**Background**
Small offices often have one room in which a person works at a screen and also receives visitors. They need an L-shaped, bow-front office desk for one user: a curved-in place to sit, a short wing on the right, and a bowed long side facing the visitor. It is delivered flat, and the buyer puts it together.

**Goals**
- Work surface 720 to 760 mm above the floor, the standard band for fixed-height desks.
- At least 650 mm of clear height for the knees.
- Footprint within 1,700 x 1,250 mm.
- Carries 800 N spread over the top, sagging 7 mm at most.
- Neither tips nor racks under a 150 N horizontal push at the edge.
- Stands level on floors that are 8 mm out.
- The user's legs are screened from the visitor.
- Plugs 35 mm across pass down through the surface and leave either at the right side or at the end of the wing. Up to 2.5 kg of cable stays off the floor, with power and data apart.

**Constraints**
- 5,000 desks a year.
- Factory cost of 130 euros at most.
- Assembled mass of 50 kg at most, so that two people can turn it over.
- Assembly with a cross-head screwdriver and a hammer, without glue.
- Dry, heated offices.
- The maker builds panel furniture and moulds plastics. Its router takes no workpiece longer than 1,250 mm; anything longer is bored in a jig with pointed drills.

---

**What the loads ask for**

I design for 900 N on the top, a little over the 800 N asked. With about 470 N of own weight, 1,370 N reaches the floor. The top's centroid lies nearer the right, so the rear right support takes about 39 percent, or 540 N. On an uneven floor that may rest on one levelling point, so I size each point for a steady 650 N. A push of 150 N at 750 mm gives 113 N·m, which the frame must resist in both directions.

**A plan that keeps the knees free**

The top is 1,500 x 1,095 mm. The return is 678 mm wide, and a 465 mm radius forms the user's place. Using the full 1,700 mm would stretch the clear span from 1,400 to 1,600 mm, and sag grows with its fourth power: 1.7 times as much.

Three upright boards carry the top: one at the left end, one at the rear right and one under the end of the return. A fourth leg at the inner corner would support the middle, but it would stand where the knees go. A welded steel frame would be stiff, but it lies outside the maker's trade and works against the 130 euros. Melamine-faced board does the work of frame and finish together: MDF for the top, chipboard for the legs and panels.

Splitting the top at the return would give pieces of about 822 x 1,037 and 678 x 1,095 mm, which fit the router. But the joint would cross the writing area and need its own support in the knee space. I keep one piece and accept a slower cut.

**Two upright panels do the bracing**

A 25 mm top supported only at its ends would sag too far. With E = 3,000 MPa and 800 N over 1.21 m², 5wL⁴/384EI gives 8.5 mm over 1,400 mm. So a panel 1,400 x 490 mm stands on edge under the rear of the top. As a beam it bends less than 0.1 mm under the whole 900 N. It also stops sideways sway and screens the user.

A second panel, 630 x 490 mm, stands at right angles under the return and stops fore-and-aft sway. It butts against the return leg and laps 67 mm over the rear leg board, where two 4.8 x 32 mm screws hold it.

**Joints a buyer can close**

Screws through the legs would show outside, and glue is ruled out. I use 24 bought cam locks: 15 to the top and nine between panels and legs. Every housing is 15 x 12.5 mm, with its bolt 8 mm under the face, so one fitting serves all boards. Three 8 x 30 mm beech dowels locate the legs on the top. Caps cover 23 cams; the short panel hides the last one, and a 10 mm hole through the panel admits a screwdriver.

The long panel cannot go on the router, so its cam bores end in a drill point. The bore is 12.5 mm deep and the point adds 4.5 mm. That would break through a 16 mm board, so this panel is 19 mm thick and keeps 2 mm. The short panel fits the router, gets flat bores and stays at 16 mm with 3.5 mm left.

**One leg for two places**

The rear and return legs are the same part, with the same cable opening and bolt places. This saves a part number; the price is two unused screw pilots in the return leg. Each leg board is 348 x 686 x 25 mm. An 8 mm convex edging on both sides stops 0.4 mm short of the board's height, so the board carries the load.

**Feet that level**

Each leg stands on a ribbed ABS foot, 425 x 75 x 30 mm, held by four 5.5 x 76 mm screws that reach 54 mm into the leg. Two M8 glides stand 350 mm apart, under the leg's ends. They run in brass inserts, whose heads spread the load on the ABS: 650 N over a ring 12.7 mm outside and 9.6 mm inside is 12 MPa.

**From the surface to the wall**

An oval opening in the top and a rectangular one in each right-hand leg are lined with ABS sleeves that snap behind the board. Their PP lids have slits for cables and pull out to pass a plug. A two-channel PP tray hangs on the short panel by three screws, with three straps that fold over the cables.

**How the pieces are made**

- Legs and panels are sawn and bored. The cable openings and the short panel's cam bores are routed.
- The top's curves are too long for the router, so it is cut by laser and bored from below. The charred edge is sanded before banding.
- The top's edge is a bought 3 x 28 mm ABS band, glued on warm and trimmed flush. It cannot wrap a sharp corner, so the outer corners are R28.
- Leg edging and the panels' 1 mm tape are extruded ABS, cut to length.
- Feet, sleeves, lids, tray and caps are injection moulded. At 5,000 desks a year the tools pay back best on repeated parts, so all three feet are alike. Mouldings need draft and even walls.
- Cams, bolts, dowels, inserts, glides, screws and edge band are bought.

**Assembly, upside down**

1. The factory edges the boards and sets the inserts in the feet.
2. The buyer lays the top face down and screws in its 15 bolts, then fits bolts and dowels to the legs.
3. The long panel is locked between the left and rear legs, and the short panel to the return leg.
4. The long frame goes onto the top with ten cams, then the return frame with five. Caps follow, then the two lap screws.
5. Feet and glides go on, and two people turn the desk over.
6. Tray, sleeves and lids are fitted, and the glides are set.

**Check against the brief**

- Surface height: met, 750 mm with the glides in and 759 mm after 9 mm of levelling. The oval sleeve's rim stands 3 mm higher.
- Knee height: met, 725 mm, and 720 mm under the oval sleeve.
- Footprint: met, 1,500 x 1,095 mm.
- Load and sag: to be tested. The rear edge is stiff, but the curved front edge has no beam and runs 419 mm or more in front of the long panel. Taken as a strip held only at its ends, it sags the 8.5 mm found above, over the 7 mm allowed. How far the long panel relieves it must be worked out before release; if too little, the edge needs a rail beneath it.
- Push: tipping met. The centre of mass lies about 320 mm in front of the rear glides, so 470 N resists with 150 N·m against 113. Racking is to be tested; sideways, the outer bolts, 256 mm apart, see about 220 N.
- Levelling: met, 22 mm of stem less 12.7 mm of insert leaves 9.3 mm with full engagement. There is no outward stop, so a glide can be unscrewed completely.
- Screening: missed in part. The long panel reaches down to 234 mm above the floor, so the user's feet and lower shins stay in view. Does the buyer accept that? A panel down to the feet adds 3.4 kg and takes the desk to about 51.5 kg, so a lighter screen would have to be worked out.
- Plugs: met; the narrowest sleeve is 40 mm clear.
- Cables: two channels keep power and data apart; the tray is designed for 30 N, which is to be tested.
- Volume: doubtful for the top. A laser is slow in 25 mm board, and each top needs about 5 m of cut, or 25 km a year. A longer router is the proper answer.
- Cost: not costed. The shared leg, the identical feet and the standard fittings serve it; the laser time works against it.
- Mass: not shown yet. The sum gives about 48 kg, but the densities are assumed, and boards some 4 percent denser would bring it to 50 kg. The supplier's densities must go into the sum, and a desk is to be weighed. I aimed at 45 kg, but in MDF of 750 kg/m³ throughout, the 0.065 m³ of board would be 49 kg, and edging and fittings would bring it to nearly 52 kg. So the legs and panels are faced chipboard of 650 kg/m³: 22.3 kg of top, 23.1 kg of legs and panels and 2.7 kg of edging and fittings make 48.1 kg. The thicker long panel adds 1.3 kg of that. Chipboard has a weaker hold for screws, so the racking test must use it.
- Tools: met; screwdriver and hammer are enough.
- Dry, heated offices: met; standard MDF and furniture chipboard are made for dry interiors.

One more limit: the bow reaches 133 mm past the rear glides. A visitor must not sit there, but someone will. With the left and rear legs and the long panel 50 mm nearer the user, the bow would reach 183 mm past the glides, and about 745 N on its crest would tip the empty desk. Where they stand, 470 N x 320 mm over 133 mm gives about 1,130 N. That is a visitor of 115 kg sitting still; a heavier one, or one who drops onto the edge, can still tip it. That hazard stays open: the rear feet must reach farther back or the bow become shallower, and I have to ask the buyer what sitting load to allow for. The long panel's distance from the user's edge is the price, so the sag must be tested with it there.

The model below has no screen under the long panel; that waits for the buyer's answer.

design.py (build123d, millimetres) builds the pieces and their assembly, and ends with product, the parts list, where each made piece names the folder of its shop programs. Its other words: bodies: what moves as one, the first standing still; joins: how the copies of a body hold; joints: a tree, each at 0 in the pose drawn; after: joints that move first; holds_by: the pair that keeps a setting, or hand, or load; flexible: thin and springy; order: each copy with the way it comes from, and how far; show: about six seconds of the product at work; comes_out: pulls right out; in_place: wound, tied or threaded where it sits; limbs: a latch, tab or flap that bends as part of its piece; carries: the load of its use; yearly: how many are made in a year; spec: the ratings, loads, sizes and flows of such a product.

FILE: design.py
"""L-shaped bow-front office desk: faced boards on cam fittings, with moulded feet, grommets and cable tray."""
from math import radians, tan

from build123d import *


# Top, measured over its edging from the left end (x) and from the end of the return (y)
LENGTH, SIDE_DEPTH, BOW_RISE = 1500, 1002, 93
KNEE_X, KNEE_Y, KNEE_R, CORNER_R = 822, 523, 465, 28
BOARD_T, BAND_T, BAND_R = 25, 3, 2.5
BAND_COIL = 28  # the band's width before it is trimmed flush
BAND_JOINT, BAND_GAP = 760, 0.1  # butt joint at the left end, cut on the board
OVAL_AT, OVAL_TURN = (1343, 840), -45

# Legs and modesty panels
LEG_W, LEG_H, LEG_INSET = 348, 686, 25
LEG_Y, RETURN_X = 787, 1279  # the bow's crest reaches 133 past the rear glides
NOSE, NOSE_LAND, NOSE_L = 8, 1, LEG_H - 0.4  # convex edging, trimmed so that the board bears the load
OPENING_X, OPENING_DROP = 114, 276
PANEL_H, SHORT_T = 490, 16
LONG_T = 19  # too long for the router, so its cam bores need room for a drill's point: 19 for 16
TAPE_T = 1  # edging of the panels
LONG_L = LENGTH - 2 * (LEG_INSET + BOARD_T)
SHORT_L = 630

# Cam fittings: one size for all boards, 15 x 12.5 with its bolt 8 under the face, 24 mm drilling distance, rows on a 32 mm grid
CAM_D, CAM_DEPTH, CAM_AXIS, CAM_SET = 15, 12.5, 8, 24
CAM_SUNK, CAM_CHAMBER, CAM_THROW, RECESS_D, RECESS_L = 0.3, 8.9, 1, 3.6, 4
CAM_TURN, CAM_OVER = 165, 45  # degrees until the joint is shut, and further ones in which the ramps draw 0.6 mm to clamp it
BOLT_THREAD, BOLT_IN, BOLT_SHANK, BOLT_REACH, BOLT_BALL, BOLT_NECK = 6.3, 15, 6.8, 22, 5.5, 3
BOLT_HOLE, BOLT_HOLE_L, BOLT_PILOT = 7, 18, 5
DOWEL_D, DOWEL_L, DOWEL_X = 8, 30, 128
LEG_CAMS, END_CAMS = (-128, -96, 64), (87, 279, 343)
LONG_CAMS, SHORT_CAMS = (-554, -106, 118, 342), (153, 377)
LAP_X, LAP_DROPS = -140, (87, 375)  # screws through the short panel into the rear leg
DRIVER_HOLE = 10  # through the short panel, to the cam that it covers
CAP_D, CAP_T, PEG_D, PEG_L, PEG_BORE = 18, 1, RECESS_D + 0.1, 4, 2  # the hollow peg is tight in the cam's recess
DOWEL_HOLE = (DOWEL_D, DOWEL_L / 2 + 1)

# Screws #12 x 3 in, #10 x 1 1/4 in and #8 x 1/2 in, and their pilot holes: diameter and length
FOOT_SCREW, FOOT_PILOT = (5.5, 76), (4.2, 56)
LAP_SCREW, LAP_PILOT, LAP_HOLE = (4.8, 32), (3.3, 17.5), 5.2
TRAY_SCREW, TRAY_PILOT = (4.2, 13), (2.8, 11.5)

# Feet
FOOT_SPAN, FOOT_W, FOOT_H, FOOT_RIM, FOOT_CROWN, FOOT_BULGE = 350, 75, 30, 5, 29, 2
FOOT_WALL, RIB_T, RIB_Y = 3, 2, 14.5
FOOT_SCREWS, SCREW_BOSS, SCREW_HOLE, SCREW_SEAT = (-128, -64, 64, 128), 11.5, 5.8, 8
INSERT_HOLE, INSERT_KNURL, INSERT_L = 9.6, 10.1, 12.7  # headed M8 heat-set insert
INSERT_HEAD, INSERT_HEAD_H = 12.7, 1.3  # the head lies on the boss's end and takes the glide's load into it
GLIDE_BOSS = 2 * INSERT_KNURL
GLIDE_H, GLIDE_D, STEM_D, STEM_L, STEM_PITCH = 9, 28, 8, 22, 1.25
PAD_H, COLLAR_D = 5, 18

# Grommets: the lid's length, width and corner radius, the flange round it with its bevel, and the pitch of the slits
OVAL = dict(l=110, w=55, flange=5.5, bevel=60, pitch=21)
OBLONG = dict(l=77, w=42, r=3.5, flange=6.5, bevel=65, pitch=27)
FLANGE_H, FLANGE_RIM, OBLONG_R = 3, 1, 6
SLIT_L, SLIT_W, SLIT_HOOK = 18, 1.5, 3
SLEEVE_L, SLEEVE_WALL, SLEEVE_ROOM, LEDGE = BOARD_T + 5, 2, 2.5, 0.6
ARM_W, ARM_L, ARM_SLIT, ARM_BARB = 10, 22, 2, 0.7  # two arms snap behind the board
ARM_PLAY, ARM_RAMP = 1.5, 0.5  # the barb clears the thickest board; a ramp before it meets the hole's edge and takes up the play
LID_T, LID_H, LID_PLAY = 1.2, 9, 0.2
WEB_TS, WEB_L, WEB_PITCH, TONGUE_BEND = (0.4, 0.3, 0.3, 0.25, 0.25), 2, 3, 60  # a row of webs shares each tongue's bend, so that it springs back
TAB_W, BEAD_H, BEAD_LEAD, BEAD_BACK = 5, 0.6, 1.5, 0.8  # four beaded tabs of the skirt snap into windows of the sleeve
GRIP, GRIP_R, GRIP_L = 0.04, 1, 6  # centring ribs

# Cable tray
TRAY_L, TRAY_W, TRAY_LIP, TRAY_H, TRAY_BACK, TRAY_WALL = 536, 82, 83, 30, 56, 2.5
TRAY_X, TRAY_DROP, TRAY_SCREWS = 308, 311, (-224, 0, 224)  # wholly on the short panel, clear of its cams
SLOT_L, SLOT_W, SLOT_Z, SLOT_PITCH, SLOT_GROUP = 12, 4.6, 46, 32, 192
TRAY_OPENINGS, OPENING_D, GUSSET, DIVIDER_Y, DIVIDER_T = (-208, -40, 40, 208), 32, 22, 60, 1.6
STRAP_XS, STRAP_W, STRAP_L, STRAP_T = (-248, 0, 248), 34, 78, 1.8
HINGE_L, HINGE_T = 2, 0.4  # living hinge
LATCH_W, LATCH_GAP, LATCH_ROOT, LATCH_HEAD = 20, 28, 3, 5  # a barbed finger in the divider holds each strap shut
LATCH_BARB, LATCH_PLAY, LATCH_BEND, LATCH_WINDOW, STRAP_WINDOW = 1.6, 0.2, 4, 5, 5.5
LATCH_Y, LATCH_Z = DIVIDER_Y - DIVIDER_T / 2, TRAY_H + STRAP_T + 0.3
TRAY_SLOTS = [(group * SLOT_GROUP + n * SLOT_PITCH, SLOT_Z) for group in (-1, 0, 1) for n in (-1, 0, 1)]
HINGE_Y = TRAY_LIP + HINGE_L / 2

DRAFT, TRAY_DRAFT = 0.6, 1
SLOPE, TRAY_SLOPE = tan(radians(DRAFT)), tan(radians(TRAY_DRAFT))
UNDER = GLIDE_H + FOOT_H + LEG_H
INNER = LEG_INSET + BOARD_T
UP, DOWN = (Align.CENTER, Align.CENTER, Align.MIN), (Align.CENTER, Align.CENTER, Align.MAX)

# An upright board hangs from z = 0, with its inner face on y = 0, looking toward +y.
TOP_AT = Location((0, 0, UNDER))
LEFT_AT = Location((INNER, LEG_Y, UNDER), (0, 0, -90))
REAR_AT = Location((LENGTH - INNER, LEG_Y, UNDER), (0, 0, 90))
RETURN_AT = Location((RETURN_X, INNER, UNDER))
SHORT_AT = Location((LENGTH - INNER - SHORT_T, INNER, UNDER), (0, 0, 90))
LONG_AT = Location((LENGTH / 2, LEG_Y + SHORT_AT.position.X - RETURN_X, UNDER), (0, 0, 180))
FLIP = Rot(180, 0, 0)
BOLT_AT = Location((CAM_SET, 0, -CAM_AXIS), (0, -90, 0))


def on_face(x, drop, toward=(1, 0, 0)):
    """A place on a board's inner face; its z points out of the board."""
    return Plane((x, 0, -drop), x_dir=toward, z_dir=(0, 1, 0)).location


def downward(z):
    return Plane((0, 0, z), x_dir=(1, 0, 0), z_dir=(0, 0, -1))


def top_cams(xs):
    return [on_face(x, CAM_SET, (0, 0, 1)) for x in xs]


def end_cams(x, side):
    return [on_face(x - side * CAM_SET, drop, (side, 0, 0)) for drop in END_CAMS]


def dowel_at(hand):
    return Pos(hand * DOWEL_X, -BOARD_T / 2, 0)


# Each row of cams: the board that houses them, and their seats in it
ROWS = {
    "long to left": (LONG_AT, end_cams(LONG_L / 2, 1)),
    "long to rear": (LONG_AT, end_cams(-LONG_L / 2, -1)),
    "short to return": (SHORT_AT, end_cams(0, -1)),
    "long to top": (LONG_AT, top_cams(LONG_CAMS)),
    "short to top": (SHORT_AT, top_cams(SHORT_CAMS)),
    "left to top": (LEFT_AT, top_cams(-x for x in LEG_CAMS)),
    "rear to top": (REAR_AT, top_cams(LEG_CAMS)),
    "return to top": (RETURN_AT, top_cams(LEG_CAMS)),
}
TOP_ROWS = [row for row in ROWS if row.endswith("top")]
ROW_OF = [row for row, (_, seats) in ROWS.items() for _ in seats]
CAMS = [board * seat for board, seats in ROWS.values() for seat in seats]
BOLTS = [cam * BOLT_AT for cam in CAMS]
DOWELS = [LEFT_AT * dowel_at(-1), REAR_AT * dowel_at(1), RETURN_AT * dowel_at(1)]
LAP_SEATS = [on_face(LEG_Y + LAP_X - INNER, drop) for drop in LAP_DROPS]
DRIVER_SEAT = on_face(LEG_Y + LEG_CAMS[0] - INNER, CAM_SET)
TRAY_SEATS = [on_face(TRAY_X + x, TRAY_DROP) for x in TRAY_SCREWS]


def numbers(*rows):
    return [n for n, row in enumerate(ROW_OF, 1) if row in rows]


# A hole is (place, diameter, depth); it is drilled down the place's z, and ends in the drill's point.
def cam_bores(*rows):
    return [(seat, CAM_D, CAM_DEPTH) for row in rows for seat in ROWS[row][1]]


def edge_holes(*rows):
    return [(seat * BOLT_AT * FLIP, BOLT_HOLE, BOLT_HOLE_L) for row in rows for seat in ROWS[row][1]]


def cam_holes(*rows):
    return cam_bores(*rows) + edge_holes(*rows)


def bolt_holes(board, *rows):
    return [(board.inverse() * BOLTS[n - 1], BOLT_PILOT, BOLT_IN + 1.5) for n in numbers(*rows)]


def leg_holes(hand):
    pilots = [(Pos(x, -BOARD_T / 2, -LEG_H) * FLIP, *FOOT_PILOT) for x in FOOT_SCREWS]
    return pilots + [(dowel_at(hand), *DOWEL_HOLE)]


TOP_HOLES = bolt_holes(TOP_AT, *TOP_ROWS) + [(TOP_AT.inverse() * dowel * FLIP, *DOWEL_HOLE) for dowel in DOWELS]
LEFT_HOLES = cam_holes("left to top") + bolt_holes(LEFT_AT, "long to left") + leg_holes(-1)
CABLE_HOLES = (cam_holes("rear to top") + bolt_holes(REAR_AT, "long to rear") + leg_holes(1)
               + [(on_face(LAP_X, drop), *LAP_PILOT) for drop in LAP_DROPS])
LONG_HOLES = cam_holes("long to left", "long to rear", "long to top")
SHORT_BORES = cam_bores("short to return", "short to top")  # these have flat floors
SHORT_HOLES = (edge_holes("short to return", "short to top") + [(seat, LAP_HOLE, SHORT_T) for seat in LAP_SEATS]
               + [(DRIVER_SEAT, DRIVER_HOLE, SHORT_T)] + [(seat, *TRAY_PILOT) for seat in TRAY_SEATS])


def bore(part, holes):
    with BuildPart() as board:
        add(part)
        for place, d, depth in holes:
            with Locations(place):
                Hole(d / 2, depth)
                with Locations((0, 0, -depth)):
                    Cone(0, d / 2, d / 2 / tan(radians(59)), align=DOWN, mode=Mode.SUBTRACT)
    return board.part


def top_outline(inset=0):
    with BuildSketch() as plan:
        with BuildLine():
            Polyline((0, SIDE_DEPTH), (0, KNEE_Y), (KNEE_X, KNEE_Y), (KNEE_X, 0), (LENGTH, 0), (LENGTH, SIDE_DEPTH))
            ThreePointArc((LENGTH, SIDE_DEPTH), (LENGTH / 2, SIDE_DEPTH + BOW_RISE), (0, SIDE_DEPTH))
        make_face()
        knee, *corners = plan.vertices().sort_by_distance((KNEE_X, KNEE_Y))
        fillet(corners, CORNER_R)
        fillet(plan.vertices().sort_by_distance(knee)[0], KNEE_R)
        if inset:
            offset(amount=-inset)
    return plan.sketch


def grommet_outline(kind, grow):
    """The lid's outline, grown all round."""
    length, width = kind["l"] + 2 * grow, kind["w"] + 2 * grow
    with BuildSketch() as plan:
        if kind is OVAL:
            SlotOverall(length, width)
        else:
            RectangleRounded(length, width, min(kind["r"] + grow, OBLONG_R))
    return plan.sketch


def make_top():
    with BuildPart() as top:
        with BuildSketch():
            add(top_outline(BAND_T))
            with Locations(Location(OVAL_AT, OVAL_TURN)):
                add(grommet_outline(OVAL, SLEEVE_ROOM), mode=Mode.SUBTRACT)
        extrude(amount=BOARD_T)
    return bore(top.part, TOP_HOLES)


def make_top_edging():
    """As trimmed: its back is square and seals the whole edge of the board; only its outer edges are rounded."""
    with BuildPart() as band:
        extrude(top_outline(), BOARD_T)
        fillet(band.faces().filter_by(Plane.XY).edges(), BAND_R)
        extrude(top_outline(BAND_T), BOARD_T, mode=Mode.SUBTRACT)
        with Locations((0, BAND_JOINT, 0)):
            Box(4 * BAND_T, BAND_GAP, BOARD_T, align=UP, mode=Mode.SUBTRACT)
    return band.part


def make_left_leg():
    with BuildPart() as leg:
        Box(LEG_W, BOARD_T, LEG_H, align=(Align.CENTER, Align.MAX, Align.MAX))
    return bore(leg.part, LEFT_HOLES)


def make_cable_leg():
    with BuildPart() as leg:
        Box(LEG_W, BOARD_T, LEG_H, align=(Align.CENTER, Align.MAX, Align.MAX))
        with BuildSketch(Plane.XZ):
            with Locations(Location((OPENING_X, -OPENING_DROP), 90)):
                add(grommet_outline(OBLONG, SLEEVE_ROOM))
        extrude(amount=BOARD_T, mode=Mode.SUBTRACT)
    return bore(leg.part, CABLE_HOLES)


def make_leg_edging():
    half = BOARD_T / 2
    with BuildPart() as nose:
        with BuildSketch():
            with BuildLine():
                Polyline((NOSE_LAND, half), (0, half), (0, -half), (NOSE_LAND, -half))
                ThreePointArc((NOSE_LAND, -half), (NOSE, 0), (NOSE_LAND, half))
            make_face()
        extrude(amount=NOSE_L / 2, both=True)
    return nose.part


def make_long_panel():
    with BuildPart() as panel:
        Box(LONG_L, LONG_T, PANEL_H, align=(Align.CENTER, Align.MAX, Align.MAX))
    return bore(panel.part, LONG_HOLES)


def make_short_panel():
    with BuildPart() as panel:
        Box(SHORT_L, SHORT_T, PANEL_H, align=(Align.MIN, Align.MAX, Align.MAX))
        with Locations([seat for seat, _, _ in SHORT_BORES]):
            Hole(CAM_D / 2, CAM_DEPTH)
    return bore(panel.part, SHORT_HOLES)


def tape(length, width):
    with BuildPart() as strip:
        Box(length, width, TAPE_T, align=(Align.MIN, Align.MAX, Align.MAX))
    return strip.part


def make_long_edging():
    return tape(LONG_L, LONG_T)


def make_short_edging():
    return tape(SHORT_L + TAPE_T, SHORT_T)


def make_end_edging():
    return tape(PANEL_H, SHORT_T)


def foot_hull(inset=0):
    shoulder = (FOOT_W / 2 - inset - FOOT_RIM * tan(radians(2)), FOOT_RIM - inset / 3)
    crown = (FOOT_CROWN / 2 - inset / 3, FOOT_H - inset)
    with BuildPart() as hull:
        with BuildSketch(Plane.YZ.offset(FOOT_SPAN / 2)) as half:
            with BuildLine():
                Polyline(crown, (0, FOOT_H - inset), (0, 0), (FOOT_W / 2 - inset, 0), shoulder)
                SagittaArc(crown, shoulder, FOOT_BULGE)
            make_face()
        revolve(axis=Axis((FOOT_SPAN / 2, 0, 0), (0, 0, -1)), revolution_arc=180)
        with BuildSketch(Plane.YZ):
            add(half.sketch_local)
            mirror(about=Plane.YZ)
        extrude(amount=FOOT_SPAN / 2)
        mirror(about=Plane.YZ)
    return hull.part


def make_foot():
    ceiling = FOOT_H - FOOT_WALL
    glides = [(x, 0) for x in (-FOOT_SPAN / 2, FOOT_SPAN / 2)]
    screws = [(x, 0) for x in FOOT_SCREWS]
    along = ([(0, -RIB_Y), (0, RIB_Y)], (FOOT_SPAN + FOOT_W, RIB_T))
    across = ([(0, 0)] + screws + glides, (RIB_T, FOOT_W))
    with BuildPart() as pockets:  # between the ribs
        add(foot_hull(FOOT_WALL))
        for places, size in (along, across):
            with BuildSketch(downward(ceiling)):
                with Locations(places):
                    Rectangle(*size)
            extrude(amount=ceiling, taper=DRAFT, mode=Mode.SUBTRACT)
    with BuildPart() as foot:
        add(foot_hull())
        add(pockets.part, mode=Mode.SUBTRACT)
        for places, d, z in ((screws, SCREW_BOSS, SCREW_SEAT), (glides, GLIDE_BOSS, INSERT_HEAD_H)):
            with Locations(places):
                Box(2 * RIB_T, 2 * RIB_Y - RIB_T, z, align=UP, mode=Mode.SUBTRACT)
            with Locations([(x, y, z) for x, y in places]):
                Cone(d / 2, d / 2 + (ceiling - z) * SLOPE, ceiling - z, align=UP)
        for places, d, depth in ((screws, SCREW_HOLE, FOOT_H), (glides, STEM_D + 1, ceiling)):
            with Locations(places):
                Cone(d / 2 + depth * SLOPE, d / 2, depth, align=UP, mode=Mode.SUBTRACT)
        with Locations(glides):
            Hole(INSERT_HOLE / 2, INSERT_L + 1.5)
    return foot.part


def rib_places(kind):
    """Centres of the ribs on a sleeve's ends and sides."""
    x, y = (kind[size] / 2 + SLEEVE_ROOM + GRIP - GRIP_R for size in "lw")
    return [(side * x, 0) for side in (-1, 1)] + [(a * (kind["pitch"] - 5), b * y) for a in (-1, 1) for b in (-1, 1)]


def tab_xs(kind):
    """The lid's tabs stand next to its tongues, and opposite."""
    return [side * (kind["pitch"] + SLIT_W + TAB_W / 2) for side in (-1, 1)]


def sleeve_bore(kind):
    """Stepped: the lid stands on the ledge."""
    with BuildPart() as passage:
        with BuildSketch(downward(FLANGE_H)):
            add(grommet_outline(kind, LID_PLAY))
        extrude(amount=LID_H, taper=DRAFT)
        with BuildSketch(downward(FLANGE_H - LID_H)):
            add(grommet_outline(kind, -LEDGE))
        extrude(amount=SLEEVE_L + FLANGE_H - LID_H, taper=DRAFT)
    return passage.part


def sleeve(kind):
    """The flange lies on z = 0; ribs centre the sleeve in the board, and two barbed arms hold it there."""
    side, catch = kind["w"] / 2, -BOARD_T - ARM_PLAY
    heel, ramp_top = side + SLEEVE_ROOM + ARM_RAMP, SLEEVE_ROOM * ARM_PLAY / ARM_RAMP - BOARD_T
    crest = heel + ARM_BARB
    with BuildPart() as ring:
        with BuildSketch():
            add(grommet_outline(kind, kind["flange"]))
        extrude(amount=FLANGE_RIM)
        extrude(ring.faces().sort_by(Axis.Z)[-1], FLANGE_H - FLANGE_RIM, taper=kind["bevel"])
        with BuildSketch(downward(0)):
            add(grommet_outline(kind, SLEEVE_WALL))
        extrude(amount=SLEEVE_L, taper=DRAFT)
        fillet(ring.faces().filter_by(Plane.XY).sort_by(Axis.Z)[1].inner_wires()[0].edges(), SLEEVE_ROOM - SLEEVE_WALL - 0.1)
        with BuildSketch(downward(0)):
            with Locations(rib_places(kind)):
                Circle(GRIP_R)
        extrude(amount=GRIP_L)
        with Locations([(x, y, -GRIP_L) for x, y in rib_places(kind)]):
            Cone(GRIP_R / 3, GRIP_R, 2 * GRIP_L, align=DOWN)
        with BuildSketch(Plane.YZ):
            Polygon((side, ramp_top), (side, -SLEEVE_L), (side + SLEEVE_WALL, -SLEEVE_L), (crest, catch - 0.5), (crest, catch),
                    (heel, catch), align=None)
            mirror(about=Plane.YZ)
        extrude(amount=ARM_W / 2, both=True)
        with Locations([(x * (ARM_W + ARM_SLIT) / 2, 0, -SLEEVE_L) for x in (-1, 1)]):
            Box(ARM_SLIT, 2 * crest, ARM_L, align=UP, mode=Mode.SUBTRACT)
        with Locations([(x, 0, FLANGE_H - LID_H) for x in tab_xs(kind)]):
            Box(TAB_W + 1, 2 * crest, BEAD_LEAD + 0.75 * BEAD_BACK, align=UP, mode=Mode.SUBTRACT)
        add(sleeve_bore(kind), mode=Mode.SUBTRACT)
    return ring.part


def make_oval_sleeve():
    return sleeve(OVAL)


def make_leg_sleeve():
    return sleeve(OBLONG)


def lid_blank(kind):
    with BuildPart() as blank:
        with BuildSketch(Plane.XY.offset(-LID_H)):
            add(grommet_outline(kind, 0))
        extrude(amount=LID_H, taper=DRAFT)
    return blank.part


def lid(kind):
    """Its face is z = 0; the slits open toward -y."""
    edge, pitch = -kind["w"] / 2, kind["pitch"]
    root = edge + SLIT_L
    crest = BEAD_LEAD - LID_H
    with BuildPart() as cover:
        add(lid_blank(kind))
        with BuildSketch(*[Plane.YZ.offset(x) for x in tab_xs(kind)]):
            Polygon((edge, -LID_H), (-edge, -LID_H), (BEAD_H - edge, crest), (-edge - LID_PLAY / 2, crest + BEAD_BACK),
                    (edge + LID_PLAY / 2, crest + BEAD_BACK), (edge - BEAD_H, crest), align=None)
        extrude(amount=TAB_W / 2, both=True)
        with BuildPart(mode=Mode.SUBTRACT) as hollow:
            with BuildSketch(Plane.XY.offset(-LID_H)):
                add(grommet_outline(kind, -LID_T))
            extrude(amount=LID_H - LID_T, taper=DRAFT)
            fillet(hollow.edges().group_by(Axis.Z)[-1], LID_T / 2)
        with BuildSketch(Plane.XY.offset(-LID_H)):  # room under the tongues, and slits that free the tabs
            with Locations((0, edge)):
                Rectangle(2 * pitch + 2 * SLIT_W, SLIT_L)
            with Locations([(x, 0) for x in tab_xs(kind)]), GridLocations(TAB_W + SLIT_W, kind["w"], 2, 2):
                Rectangle(SLIT_W, 4 * LID_T)
        extrude(amount=LID_H - LID_T, taper=DRAFT, mode=Mode.SUBTRACT)
        with Locations([(0, root - n * WEB_PITCH, -web) for n, web in enumerate(WEB_TS)]):
            Box(2 * pitch, WEB_L, LID_T, align=(Align.CENTER, Align.MAX, Align.MAX), mode=Mode.SUBTRACT)
        with BuildSketch():
            with Locations((0, edge + SLIT_L / 2 - 1)):
                Rectangle(SLIT_W, SLIT_L + 2)
            with Locations((0, root)):
                SlotCenterToCenter(2 * SLIT_HOOK, SLIT_W)
            for side in (-1, 1):
                with BuildLine() as slit:
                    FilletPolyline((side * pitch, edge - 2), (side * pitch, root), (side * (pitch - SLIT_HOOK - 1), root), radius=SLIT_HOOK)
                    offset(amount=SLIT_W / 2)
                make_face()
        extrude(amount=-LID_T, mode=Mode.SUBTRACT)
    return cover.part


def make_oval_lid():
    return lid(OVAL)


def make_leg_lid():
    return lid(OBLONG)

def upright(outline, width):
    """An outline in y and z, as a rib that narrows upward."""
    with BuildPart() as rib:
        with BuildSketch(Plane.YZ):
            Polygon(*outline, align=None)
        extrude(amount=width, both=True)
        with BuildSketch(Plane.XZ):
            Trapezoid(width, TRAY_BACK, 90 - TRAY_DRAFT / 2, align=(Align.CENTER, Align.MIN))
        extrude(amount=-TRAY_W, mode=Mode.INTERSECT)
    return rib.part


def latch():
    foot, tip, top = LATCH_Y + LATCH_Z * TRAY_SLOPE, LATCH_Y - LATCH_BARB, LATCH_Z + LATCH_HEAD
    return upright([(foot, 0), (foot + LATCH_ROOT, 0), (LATCH_Y + 2.4, top), (LATCH_Y + 1.8, top),
                    (tip, LATCH_Z + 0.6), (tip, LATCH_Z), (LATCH_Y, LATCH_Z)], LATCH_W)


def latch_window():
    """The room under a barb, open through the floor."""
    return upright([(LATCH_Y - LATCH_WINDOW, 0), (LATCH_Y + LATCH_Z * TRAY_SLOPE, 0), (LATCH_Y, LATCH_Z),
                    (LATCH_Y - LATCH_WINDOW / 2, LATCH_Z)], LATCH_W)

def strap():
    with BuildPart() as flap:
        with Locations((0, TRAY_LIP - 1, TRAY_H)):
            Box(STRAP_W, HINGE_L + 2, HINGE_T, align=(Align.CENTER, Align.MIN, Align.MAX))
        with Locations((0, TRAY_LIP + HINGE_L, TRAY_H)):
            Box(STRAP_W, STRAP_L, STRAP_T, align=(Align.CENTER, Align.MIN, Align.MAX))
        with Locations((0, 2 * HINGE_Y - LATCH_Y + LATCH_PLAY, TRAY_H)):
            Box(LATCH_W + 2, STRAP_WINDOW, STRAP_T, align=(Align.CENTER, Align.MAX, Align.MAX), mode=Mode.SUBTRACT)
    return flap.part


def make_cable_tray():
    """The back lies on y = 0 and the floor on z = 0; the straps stand open, as moulded."""
    slope, stand = TRAY_SLOPE, (Align.CENTER, Align.MIN)
    with BuildPart() as tray:
        with BuildSketch(Plane.YZ) as section:
            Polygon((0, 0), (TRAY_W, 0), (TRAY_LIP, TRAY_H), (TRAY_LIP - TRAY_WALL, TRAY_H), (TRAY_W - TRAY_WALL, TRAY_WALL),
                    (TRAY_WALL + SLOT_Z * slope, TRAY_WALL), (TRAY_WALL - (TRAY_BACK - SLOT_Z) * slope, TRAY_BACK), (0, TRAY_BACK), align=None)
            with Locations((DIVIDER_Y, 0)):
                Trapezoid(DIVIDER_T + 2 * slope * TRAY_H, TRAY_H, 90 - TRAY_DRAFT, align=stand)
            fillet(section.vertices().group_by(Axis.Y)[1], TRAY_WALL / 2)
        extrude(amount=TRAY_L / 2, both=True)
        with BuildSketch(Plane.XZ):
            Trapezoid(TRAY_L, TRAY_BACK, 90 - TRAY_DRAFT, align=stand)
        extrude(amount=-TRAY_LIP, mode=Mode.INTERSECT)
        with BuildSketch(Plane.XZ):
            with Locations(TRAY_SLOTS):
                SlotOverall(SLOT_L, SLOT_W)
        extrude(amount=-2 * TRAY_WALL, mode=Mode.SUBTRACT)
        with Locations([(x, DIVIDER_Y / 2) for x in TRAY_OPENINGS]):
            Hole(OPENING_D / 2, TRAY_WALL)
        with BuildSketch(Plane.XZ.offset(-DIVIDER_Y)):
            with Locations([(x, TRAY_WALL) for x in STRAP_XS]):
                Trapezoid(LATCH_GAP, TRAY_H, 90 + TRAY_DRAFT, align=stand)
        extrude(amount=LATCH_WINDOW, both=True, mode=Mode.SUBTRACT)
        with Locations([(x, 0) for x in STRAP_XS]):
            add([strap(), latch(), upright([(1, 1), (GUSSET, 1), (1, TRAY_H)], RIB_T)])
            add(latch_window(), mode=Mode.SUBTRACT)
    return tray.part


def make_cam_cap():
    with BuildPart() as cap:
        Cylinder(CAP_D / 2, CAP_T, align=UP)
        fillet(cap.edges().sort_by(Axis.Z)[-1], CAP_T / 2)
        Cylinder(PEG_D / 2, PEG_L, align=DOWN)
        chamfer(cap.edges().sort_by(Axis.Z)[0], 0.3)
        Cylinder(PEG_BORE / 2, PEG_L, align=DOWN, mode=Mode.SUBTRACT)
    return cap.part


def make_cam():
    """The bolt comes from +x. The joint is just shut; the eccentric ramps are steepest here, and rise on clockwise."""
    roof = BOLT_BALL / 2 + 0.2 - CAM_AXIS
    with BuildPart() as cam:
        with Locations((0, 0, -CAM_SUNK)):
            Cylinder(CAM_D / 2 - 0.05, CAM_DEPTH - CAM_SUNK, align=DOWN)
            Hole(RECESS_D / 2, RECESS_L)
            for turn in (0, 90):
                Box(8, 1.2, RECESS_L, rotation=(0, 0, turn), align=DOWN, mode=Mode.SUBTRACT)
        with BuildSketch(Plane.XY.offset(roof)):  # ramps and mouth
            with Locations((0, -CAM_THROW)):
                Circle(CAM_CHAMBER / 2)
            Rectangle(CAM_D, BOLT_BALL + 0.6, rotation=-CAM_TURN, align=(Align.MIN, Align.CENTER))
        extrude(amount=-CAM_DEPTH, mode=Mode.SUBTRACT)
        with Locations(Rot(0, 0, CAM_OVER) * Pos(0, BOLT_BALL / 2, -CAM_AXIS)):  # slot for the neck
            Box(2 * CAM_D, CAM_D, BOLT_NECK + 0.2, align=(Align.CENTER, Align.MAX, Align.CENTER), mode=Mode.SUBTRACT)
    return cam.part


def make_cam_bolt():
    """The shoulder seats on z = 0; the ball bears on the cam's two ramps."""
    with BuildPart() as bolt:
        Cylinder(BOLT_THREAD / 2, BOLT_IN, align=DOWN)
        Cylinder(BOLT_SHANK / 2, CAM_SET - CAM_D / 2 - 2, align=UP)
        Cylinder(BOLT_NECK / 2, BOLT_REACH, align=UP)
        with Locations((0, 0, BOLT_REACH)):
            Sphere(BOLT_BALL / 2)
    return bolt.part


def make_dowel():
    with BuildPart() as dowel:
        Cylinder((DOWEL_D + GRIP) / 2, DOWEL_L)
        chamfer(dowel.edges().filter_by(GeomType.CIRCLE), 1)
    return dowel.part


def make_insert():
    with BuildPart() as insert:
        Cylinder(INSERT_HEAD / 2, INSERT_HEAD_H, align=DOWN)
        Cylinder((INSERT_HOLE + GRIP) / 2, INSERT_L, align=DOWN)  # under its knurl, which melts 0.25 into the boss all round
        Hole(STEM_D / 2)
    return insert.part


def make_glide():
    with BuildPart() as glide:
        Cylinder(GLIDE_D / 2, PAD_H, align=UP)
        fillet(glide.edges().filter_by(GeomType.CIRCLE), 1.5)
        Cylinder(COLLAR_D / 2, GLIDE_H, align=UP)
        Cylinder(STEM_D / 2, GLIDE_H + STEM_L, align=UP)
    return glide.part


def screw(d, length):
    with BuildPart() as pan_head:
        with BuildSketch(Plane.XZ):
            Polygon((0, -length), (0.1 * d, -length), (d / 2, 0.8 * d - length), (d / 2, 0), (0.95 * d, 0), (0.95 * d, 0.48 * d),
                    (0.62 * d, 0.83 * d), (0, 0.83 * d), align=None)
        revolve()
    return pan_head.part


LEGS = (LEFT_AT, REAR_AT, RETURN_AT)
FEET = [leg * Pos(0, -BOARD_T / 2, -LEG_H - FOOT_H) for leg in LEGS]
GLIDES = [foot * Pos(side * FOOT_SPAN / 2, 0, -GLIDE_H) for foot in FEET for side in (-1, 1)]
NOSES = [leg * Pos(0, -BOARD_T / 2, -LEG_H / 2) * Rot(0, 0, turn) * Pos(LEG_W / 2, 0, 0) for leg in LEGS for turn in (0, 180)]
OVAL_PLACE = Location((*OVAL_AT, UNDER + BOARD_T), (0, 0, OVAL_TURN))
OBLONG_PLACES = [leg * Plane((OPENING_X, -BOARD_T, -OPENING_DROP), x_dir=(0, 0, -1), z_dir=(0, -1, 0)).location for leg in (REAR_AT, RETURN_AT)]
TRAY_AT = SHORT_AT * Pos(TRAY_X, 0, -TRAY_DROP - SLOT_Z)
CAPPED = [n for n in numbers(*ROWS) if n != numbers("rear to top")[0]]  # the short panel covers the rear leg's first cam

if __name__ == "__main__":
    cable_leg, nose, foot, insert, glide = make_cable_leg(), make_leg_edging(), make_foot(), make_insert(), make_glide()
    cam, bolt, cap, dowel = make_cam(), make_cam_bolt(), make_cam_cap(), make_dowel()
    leg_sleeve, leg_lid = make_leg_sleeve(), make_leg_lid()
    foot_screw, lap_screw, tray_screw = screw(*FOOT_SCREW), screw(*LAP_SCREW), screw(*TRAY_SCREW)
    assembly = Compound(children=[
        TOP_AT * make_top(),  # Top-1
        TOP_AT * make_top_edging(),  # Top edging-1
        LEFT_AT * make_left_leg(),  # Left leg-1
        REAR_AT * cable_leg,  # Cable leg-1
        RETURN_AT * cable_leg,  # Cable leg-2
        *[place * nose for place in NOSES],  # Leg edging
        LONG_AT * make_long_panel(),  # Long panel-1
        SHORT_AT * make_short_panel(),  # Short panel-1
        LONG_AT * Pos(-LONG_L / 2, 0, -PANEL_H) * make_long_edging(),  # Long edging-1
        SHORT_AT * Pos(0, 0, -PANEL_H) * make_short_edging(),  # Short edging-1
        SHORT_AT * Location((SHORT_L, 0, -PANEL_H), (0, -90, 0)) * make_end_edging(),  # End edging-1
        *[place * cam for place in CAMS],  # Cam
        *[place * bolt for place in BOLTS],  # Cam bolt
        *[CAMS[n - 1] * cap for n in CAPPED],  # Cam cap
        *[place * dowel for place in DOWELS],  # Dowel
        *[SHORT_AT * seat * lap_screw for seat in LAP_SEATS],  # Panel screw
        *[place * foot for place in FEET],  # Foot
        *[place * Pos(x, 0, SCREW_SEAT) * FLIP * foot_screw for place in FEET for x in FOOT_SCREWS],  # Foot screw
        *[place * Pos(0, 0, GLIDE_H) * FLIP * insert for place in GLIDES],  # Insert
        *[place * glide for place in GLIDES],  # Glide
        TRAY_AT * make_cable_tray(),  # Cable tray-1
        *[SHORT_AT * seat * Pos(0, 0, TRAY_WALL + 0.05) * tray_screw for seat in TRAY_SEATS],  # Tray screw
        OVAL_PLACE * make_oval_sleeve(),  # Oval sleeve-1
        OVAL_PLACE * Pos(0, 0, FLANGE_H) * make_oval_lid(),  # Oval lid-1
        *[place * leg_sleeve for place in OBLONG_PLACES],  # Leg sleeve
        *[place * Pos(0, 0, FLANGE_H) * leg_lid for place in OBLONG_PLACES],  # Leg lid
    ])


def copies(name, numbers):
    return [f"{name}-{n}" for n in numbers]


def put(names, way, travel):
    return {"put": names, "from": way, "travel": travel}


def each(name, count, value):
    return {f"{name} {n}": value for n in range(1, count + 1)}


def out_of(place):
    return [round(v, 6) for v in Plane(place).z_dir]


def lock(*rows):
    """Each cam drops in over its bolt's head and is turned clockwise; some 15 degrees after the joint shuts, it is tight."""
    return [{**put([f"Cam-{n}"], out_of(CAMS[n - 1]), 20),
             "turn": {"at": CAMS[n - 1].position, "axis": out_of(CAMS[n - 1]), "angle": CAM_TURN}} for n in numbers(*rows)]


def dressed_leg(name, n, row):
    """A leg with its edging, its three bolts and its dowel."""
    noses = [put([f"Leg edging-{k + 1}"], Plane(NOSES[k]).x_dir, 20) for k in (2 * n - 2, 2 * n - 1)]
    bolts = put(copies("Cam bolt", numbers(row)), out_of(BOLTS[numbers(row)[0] - 1]), 20)
    return {"group": name, "steps": [{"put": [LEG_NAMES[n - 1]]}, *noses, bolts, put([f"Dowel-{n}"], (0, 0, 1), 20)]}


def tongue(name, cover, place, kind, side):
    root = SLIT_L - (kind["w"] + WEB_L) / 2
    xs = sorted((0, side * kind["pitch"]))
    return {"name": name, "of": cover, "box": [(xs[0], -kind["w"], -2 * LID_T), (xs[1], root, 1)], "range": [-TONGUE_BEND, TONGUE_BEND],
            "at": (place * Pos(side * kind["pitch"] / 2, root, FLANGE_H - WEB_TS[0] / 2)).position, "axis": -Plane(place).x_dir}


def made(name, material, finish):
    return {"folder": name.lower().replace(" ", "_"), "material": material, "finish": finish}


MELAMINE, GREY, BELOW = "#f2f1ec plastic", "#d9dad8 plastic", (0, 0, -1)
LID_LIFT = 60
LEG_NAMES = ("Left leg-1", "Cable leg-1", "Cable leg-2")
LIDS = [("Oval lid-1", "Oval sleeve-1", OVAL_PLACE)] + [(f"Leg lid-{n}", f"Leg sleeve-{n}", at) for n, at in enumerate(OBLONG_PLACES, 1)]
TONGUES = [tongue(f"tongue {k} of {cover}", cover, place, kind, side)
           for (cover, _, place), kind in zip(LIDS, (OVAL, OBLONG, OBLONG)) for k, side in ((1, -1), (2, 1))]

product = {
    "name": "L-shaped bow-front office desk",
    "yearly": 5000,
    "pieces": {
        "Top": made("Top", "MDF", MELAMINE),
        **{name: made(name, "chipboard", MELAMINE) for name in ("Left leg", "Cable leg", "Long panel", "Short panel")},
        "Top edging": {"bought": f"ABS edge band {BAND_T} x {BAND_COIL}, from the coil", "material": "ABS", "finish": MELAMINE, "grams": 360},
        **{name: made(name, "ABS", MELAMINE) for name in ("Leg edging", "Long edging", "Short edging", "End edging")},
        **{name: made(name, "ABS", GREY) for name in ("Foot", "Oval sleeve", "Leg sleeve")},
        # of the lids only tabs and tongues spring
        **{name: {**made(name, "PP", GREY), "flexible": True} for name in ("Oval lid", "Leg lid")},
        **{name: made(name, "PP", GREY) for name in ("Cable tray", "Cam cap")},
        "Cam": {"bought": f"cam lock housing {CAM_D} x {CAM_DEPTH}", "material": "zinc", "finish": "zinc steel", "grams": 7},
        "Cam bolt": {"bought": "cam lock bolt 24, screw-in for a 5 mm hole", "material": "steel", "finish": "zinc steel", "grams": 7,
                     "threads": [{"male": True, "d": BOLT_THREAD, "pitch": -2.2, "from": (0, 0, 0), "to": (0, 0, -BOLT_IN)}]},
        "Dowel": {"bought": "fluted beech dowel 8 x 30", "material": "beech", "finish": "beech", "grams": 1},
        "Glide": {"bought": "levelling glide M8 x 22, nylon pad 28", "material": "steel", "finish": "dark grey plastic", "grams": 16,
                  "threads": [{"male": True, "d": STEM_D, "pitch": STEM_PITCH, "from": (0, 0, GLIDE_H), "to": (0, 0, GLIDE_H + STEM_L)}]},
        "Insert": {"bought": f"headed heat-set insert M{STEM_D} x {INSERT_L}, knurled to {INSERT_KNURL}, for a {INSERT_HOLE} mm hole",
                   "material": "brass", "finish": "brass", "grams": 4,
                   "threads": [{"male": False, "d": STEM_D, "pitch": STEM_PITCH, "from": (0, 0, 0), "to": (0, 0, -INSERT_L)}]},
        "Foot screw": {"bought": "TAPPING {}x{}".format(*FOOT_SCREW)},
        "Panel screw": {"bought": "TAPPING {}x{}".format(*LAP_SCREW)},
        "Tray screw": {"bought": "TAPPING {}x{}".format(*TRAY_SCREW)},
    },
    "bodies": {"desk": ["Top-1"], **{name: [name] for name in copies("Glide", range(1, 7))}, **{name: [name] for name, _, _ in LIDS}},
    # Each cam also clamps the bolt of its number, by ramps that lock themselves
    "joins": [
        ["Top edging-1", "Top-1", "glue"], ["Long edging-1", "Long panel-1", "glue"],
        ["Short edging-1", "Short panel-1", "glue"], ["End edging-1", "Short panel-1", "glue"],
        *[[f"Leg edging-{2 * n - k}", leg, "glue"] for n, leg in enumerate(LEG_NAMES, 1) for k in (0, 1)],
        *[[f"Dowel-{n}", leg, "press"] for n, leg in enumerate(LEG_NAMES, 1)],
        *[[f"Cam cap-{k}", f"Cam-{n}", "press"] for k, n in enumerate(CAPPED, 1)],
        # the inserts are knurled, and melted into their bosses
        *[[f"Insert-{n}", f"Foot-{(n + 1) // 2}", "press"] for n in range(1, 7)],
        ["Oval sleeve-1", "Top-1", "snap"], ["Leg sleeve-1", "Cable leg-1", "snap"], ["Leg sleeve-2", "Cable leg-2", "snap"],
    ],
    "joints": [
        # a glide levels over its first 9 mm, with the whole insert engaged, and then runs on out of its thread
        *[{"name": f"level {n}", "type": "screw", "on": "desk", "moves": f"Glide-{n}", "at": place.position, "axis": BELOW, "pitch": STEM_PITCH,
           "range": [0, 360 * (STEM_L + 1) / STEM_PITCH], "comes_out": True} for n, place in enumerate(GLIDES, 1)],
        *[{"name": f"open {name}", "type": "slide", "on": "desk", "moves": name, "at": place.position, "axis": out_of(place),
           "range": [0, LID_LIFT], "comes_out": True, "holds_by": [name, seat]} for name, seat, place in LIDS],
    ],
    "limbs": [
        *[{"name": f"latch {n}", "of": "Cable tray-1", "at": (TRAY_AT * Pos(x, DIVIDER_Y, 2 * TRAY_WALL)).position, "axis": (0, -1, 0),
           "box": [(x - LATCH_W / 2, LATCH_Y - LATCH_WINDOW, 2 * TRAY_WALL), (x + LATCH_W / 2, LATCH_Y + LATCH_WINDOW, TRAY_BACK)],
           "range": [0, LATCH_BEND]} for n, x in enumerate(STRAP_XS, 1)],
        # the straps stand open, as supplied; shutting one pushes its latch aside by the barb's ramp
        *[{"name": f"strap {n}", "of": "Cable tray-1", "at": (TRAY_AT * Pos(x, HINGE_Y, TRAY_H)).position, "axis": (0, 1, 0),
           "box": [(x - STRAP_W, HINGE_Y, 0), (x + STRAP_W, HINGE_Y + 2 * STRAP_L, TRAY_BACK)],
           "range": [0, 180], "after": {f"latch {n}": LATCH_BEND}} for n, x in enumerate(STRAP_XS, 1)],
        *TONGUES,
    ],
    # The desk lies upside down until its glides are in, so what comes from below is lowered from above
    "order": [
        {"put": ["Top-1"]},
        # the band is rolled round the sanded edge with hot-melt, then cut to length, trimmed flush and rounded
        {"put": ["Top edging-1"], "in_place": "wound"},
        put(copies("Cam bolt", numbers(*TOP_ROWS)), BELOW, 20),
        dressed_leg("left leg", 1, "long to left"),
        dressed_leg("rear leg", 2, "long to rear"),
        dressed_leg("return leg", 3, "short to return"),
        {"group": "long frame", "steps": [
            {"put": ["Long panel-1"]}, put(["Long edging-1"], BELOW, 20),
            put(["@left leg"], (-1, 0, 0), 40), put(["@rear leg"], (1, 0, 0), 40), *lock("long to left", "long to rear")]},
        {"group": "return frame", "steps": [
            {"put": ["Short panel-1"]}, put(["End edging-1"], (0, 1, 0), 20), put(["Short edging-1"], BELOW, 20),
            put(["@return leg"], (0, -1, 0), 40), *lock("short to return")]},
        put(["@long frame"], BELOW, 40),
        *lock("long to top", "left to top", "rear to top"),
        put(["@return frame"], BELOW, UNDER),
        *lock("short to top", "return to top"),
        *[put([f"Cam cap-{k}"], out_of(CAMS[n - 1]), 10) for k, n in enumerate(CAPPED, 1)],
        put(copies("Panel screw", (1, 2)), (-1, 0, 0), 60),
        *[{"group": f"foot {n}", "steps": [{"put": [f"Foot-{n}"]}, put(copies("Insert", (2 * n - 1, 2 * n)), BELOW, 20)]} for n in (1, 2, 3)],
        *[put([f"@foot {n}"], BELOW, 20) for n in (1, 2, 3)],
        put(copies("Foot screw", range(1, 13)), BELOW, 90),
        put(copies("Glide", range(1, 7)), BELOW, 30),
        put(["Cable tray-1"], (-1, 0, 0), 40),
        put(copies("Tray screw", (1, 2, 3)), (-1, 0, 0), 180),
        *[put([name], out_of(place), SLEEVE_L + 1) for cover, seat, place in LIDS for name in (seat, cover)],
    ],
    "show": [
        {"move": {f"open {name}": LID_LIFT for name, _, _ in LIDS}, "seconds": 1.2},
        {"move": {**{f"open {name}": 0 for name, _, _ in LIDS}, **each("latch", 3, LATCH_BEND)}, "seconds": 1.2},
        {"move": {**{limb["name"]: TONGUE_BEND for limb in TONGUES}, **each("strap", 3, 180)}, "seconds": 1.5},
        {"move": {**{limb["name"]: 0 for limb in TONGUES}, **each("latch", 3, 0)}, "seconds": 1},
        {"move": each("level", 6, 720), "seconds": 1.2},
    ],
    # The tray's 3 kg of cables lie in its two channels, and none on its straps
    "carries": [{"on": ["Top-1"], "newtons": 900}, {"on": ["Cable tray-1"], "newtons": 30}],
    "spec": {"size": [LENGTH, SIDE_DEPTH + BOW_RISE, UNDER + BOARD_T + FLANGE_H], "grams": 48100},
}
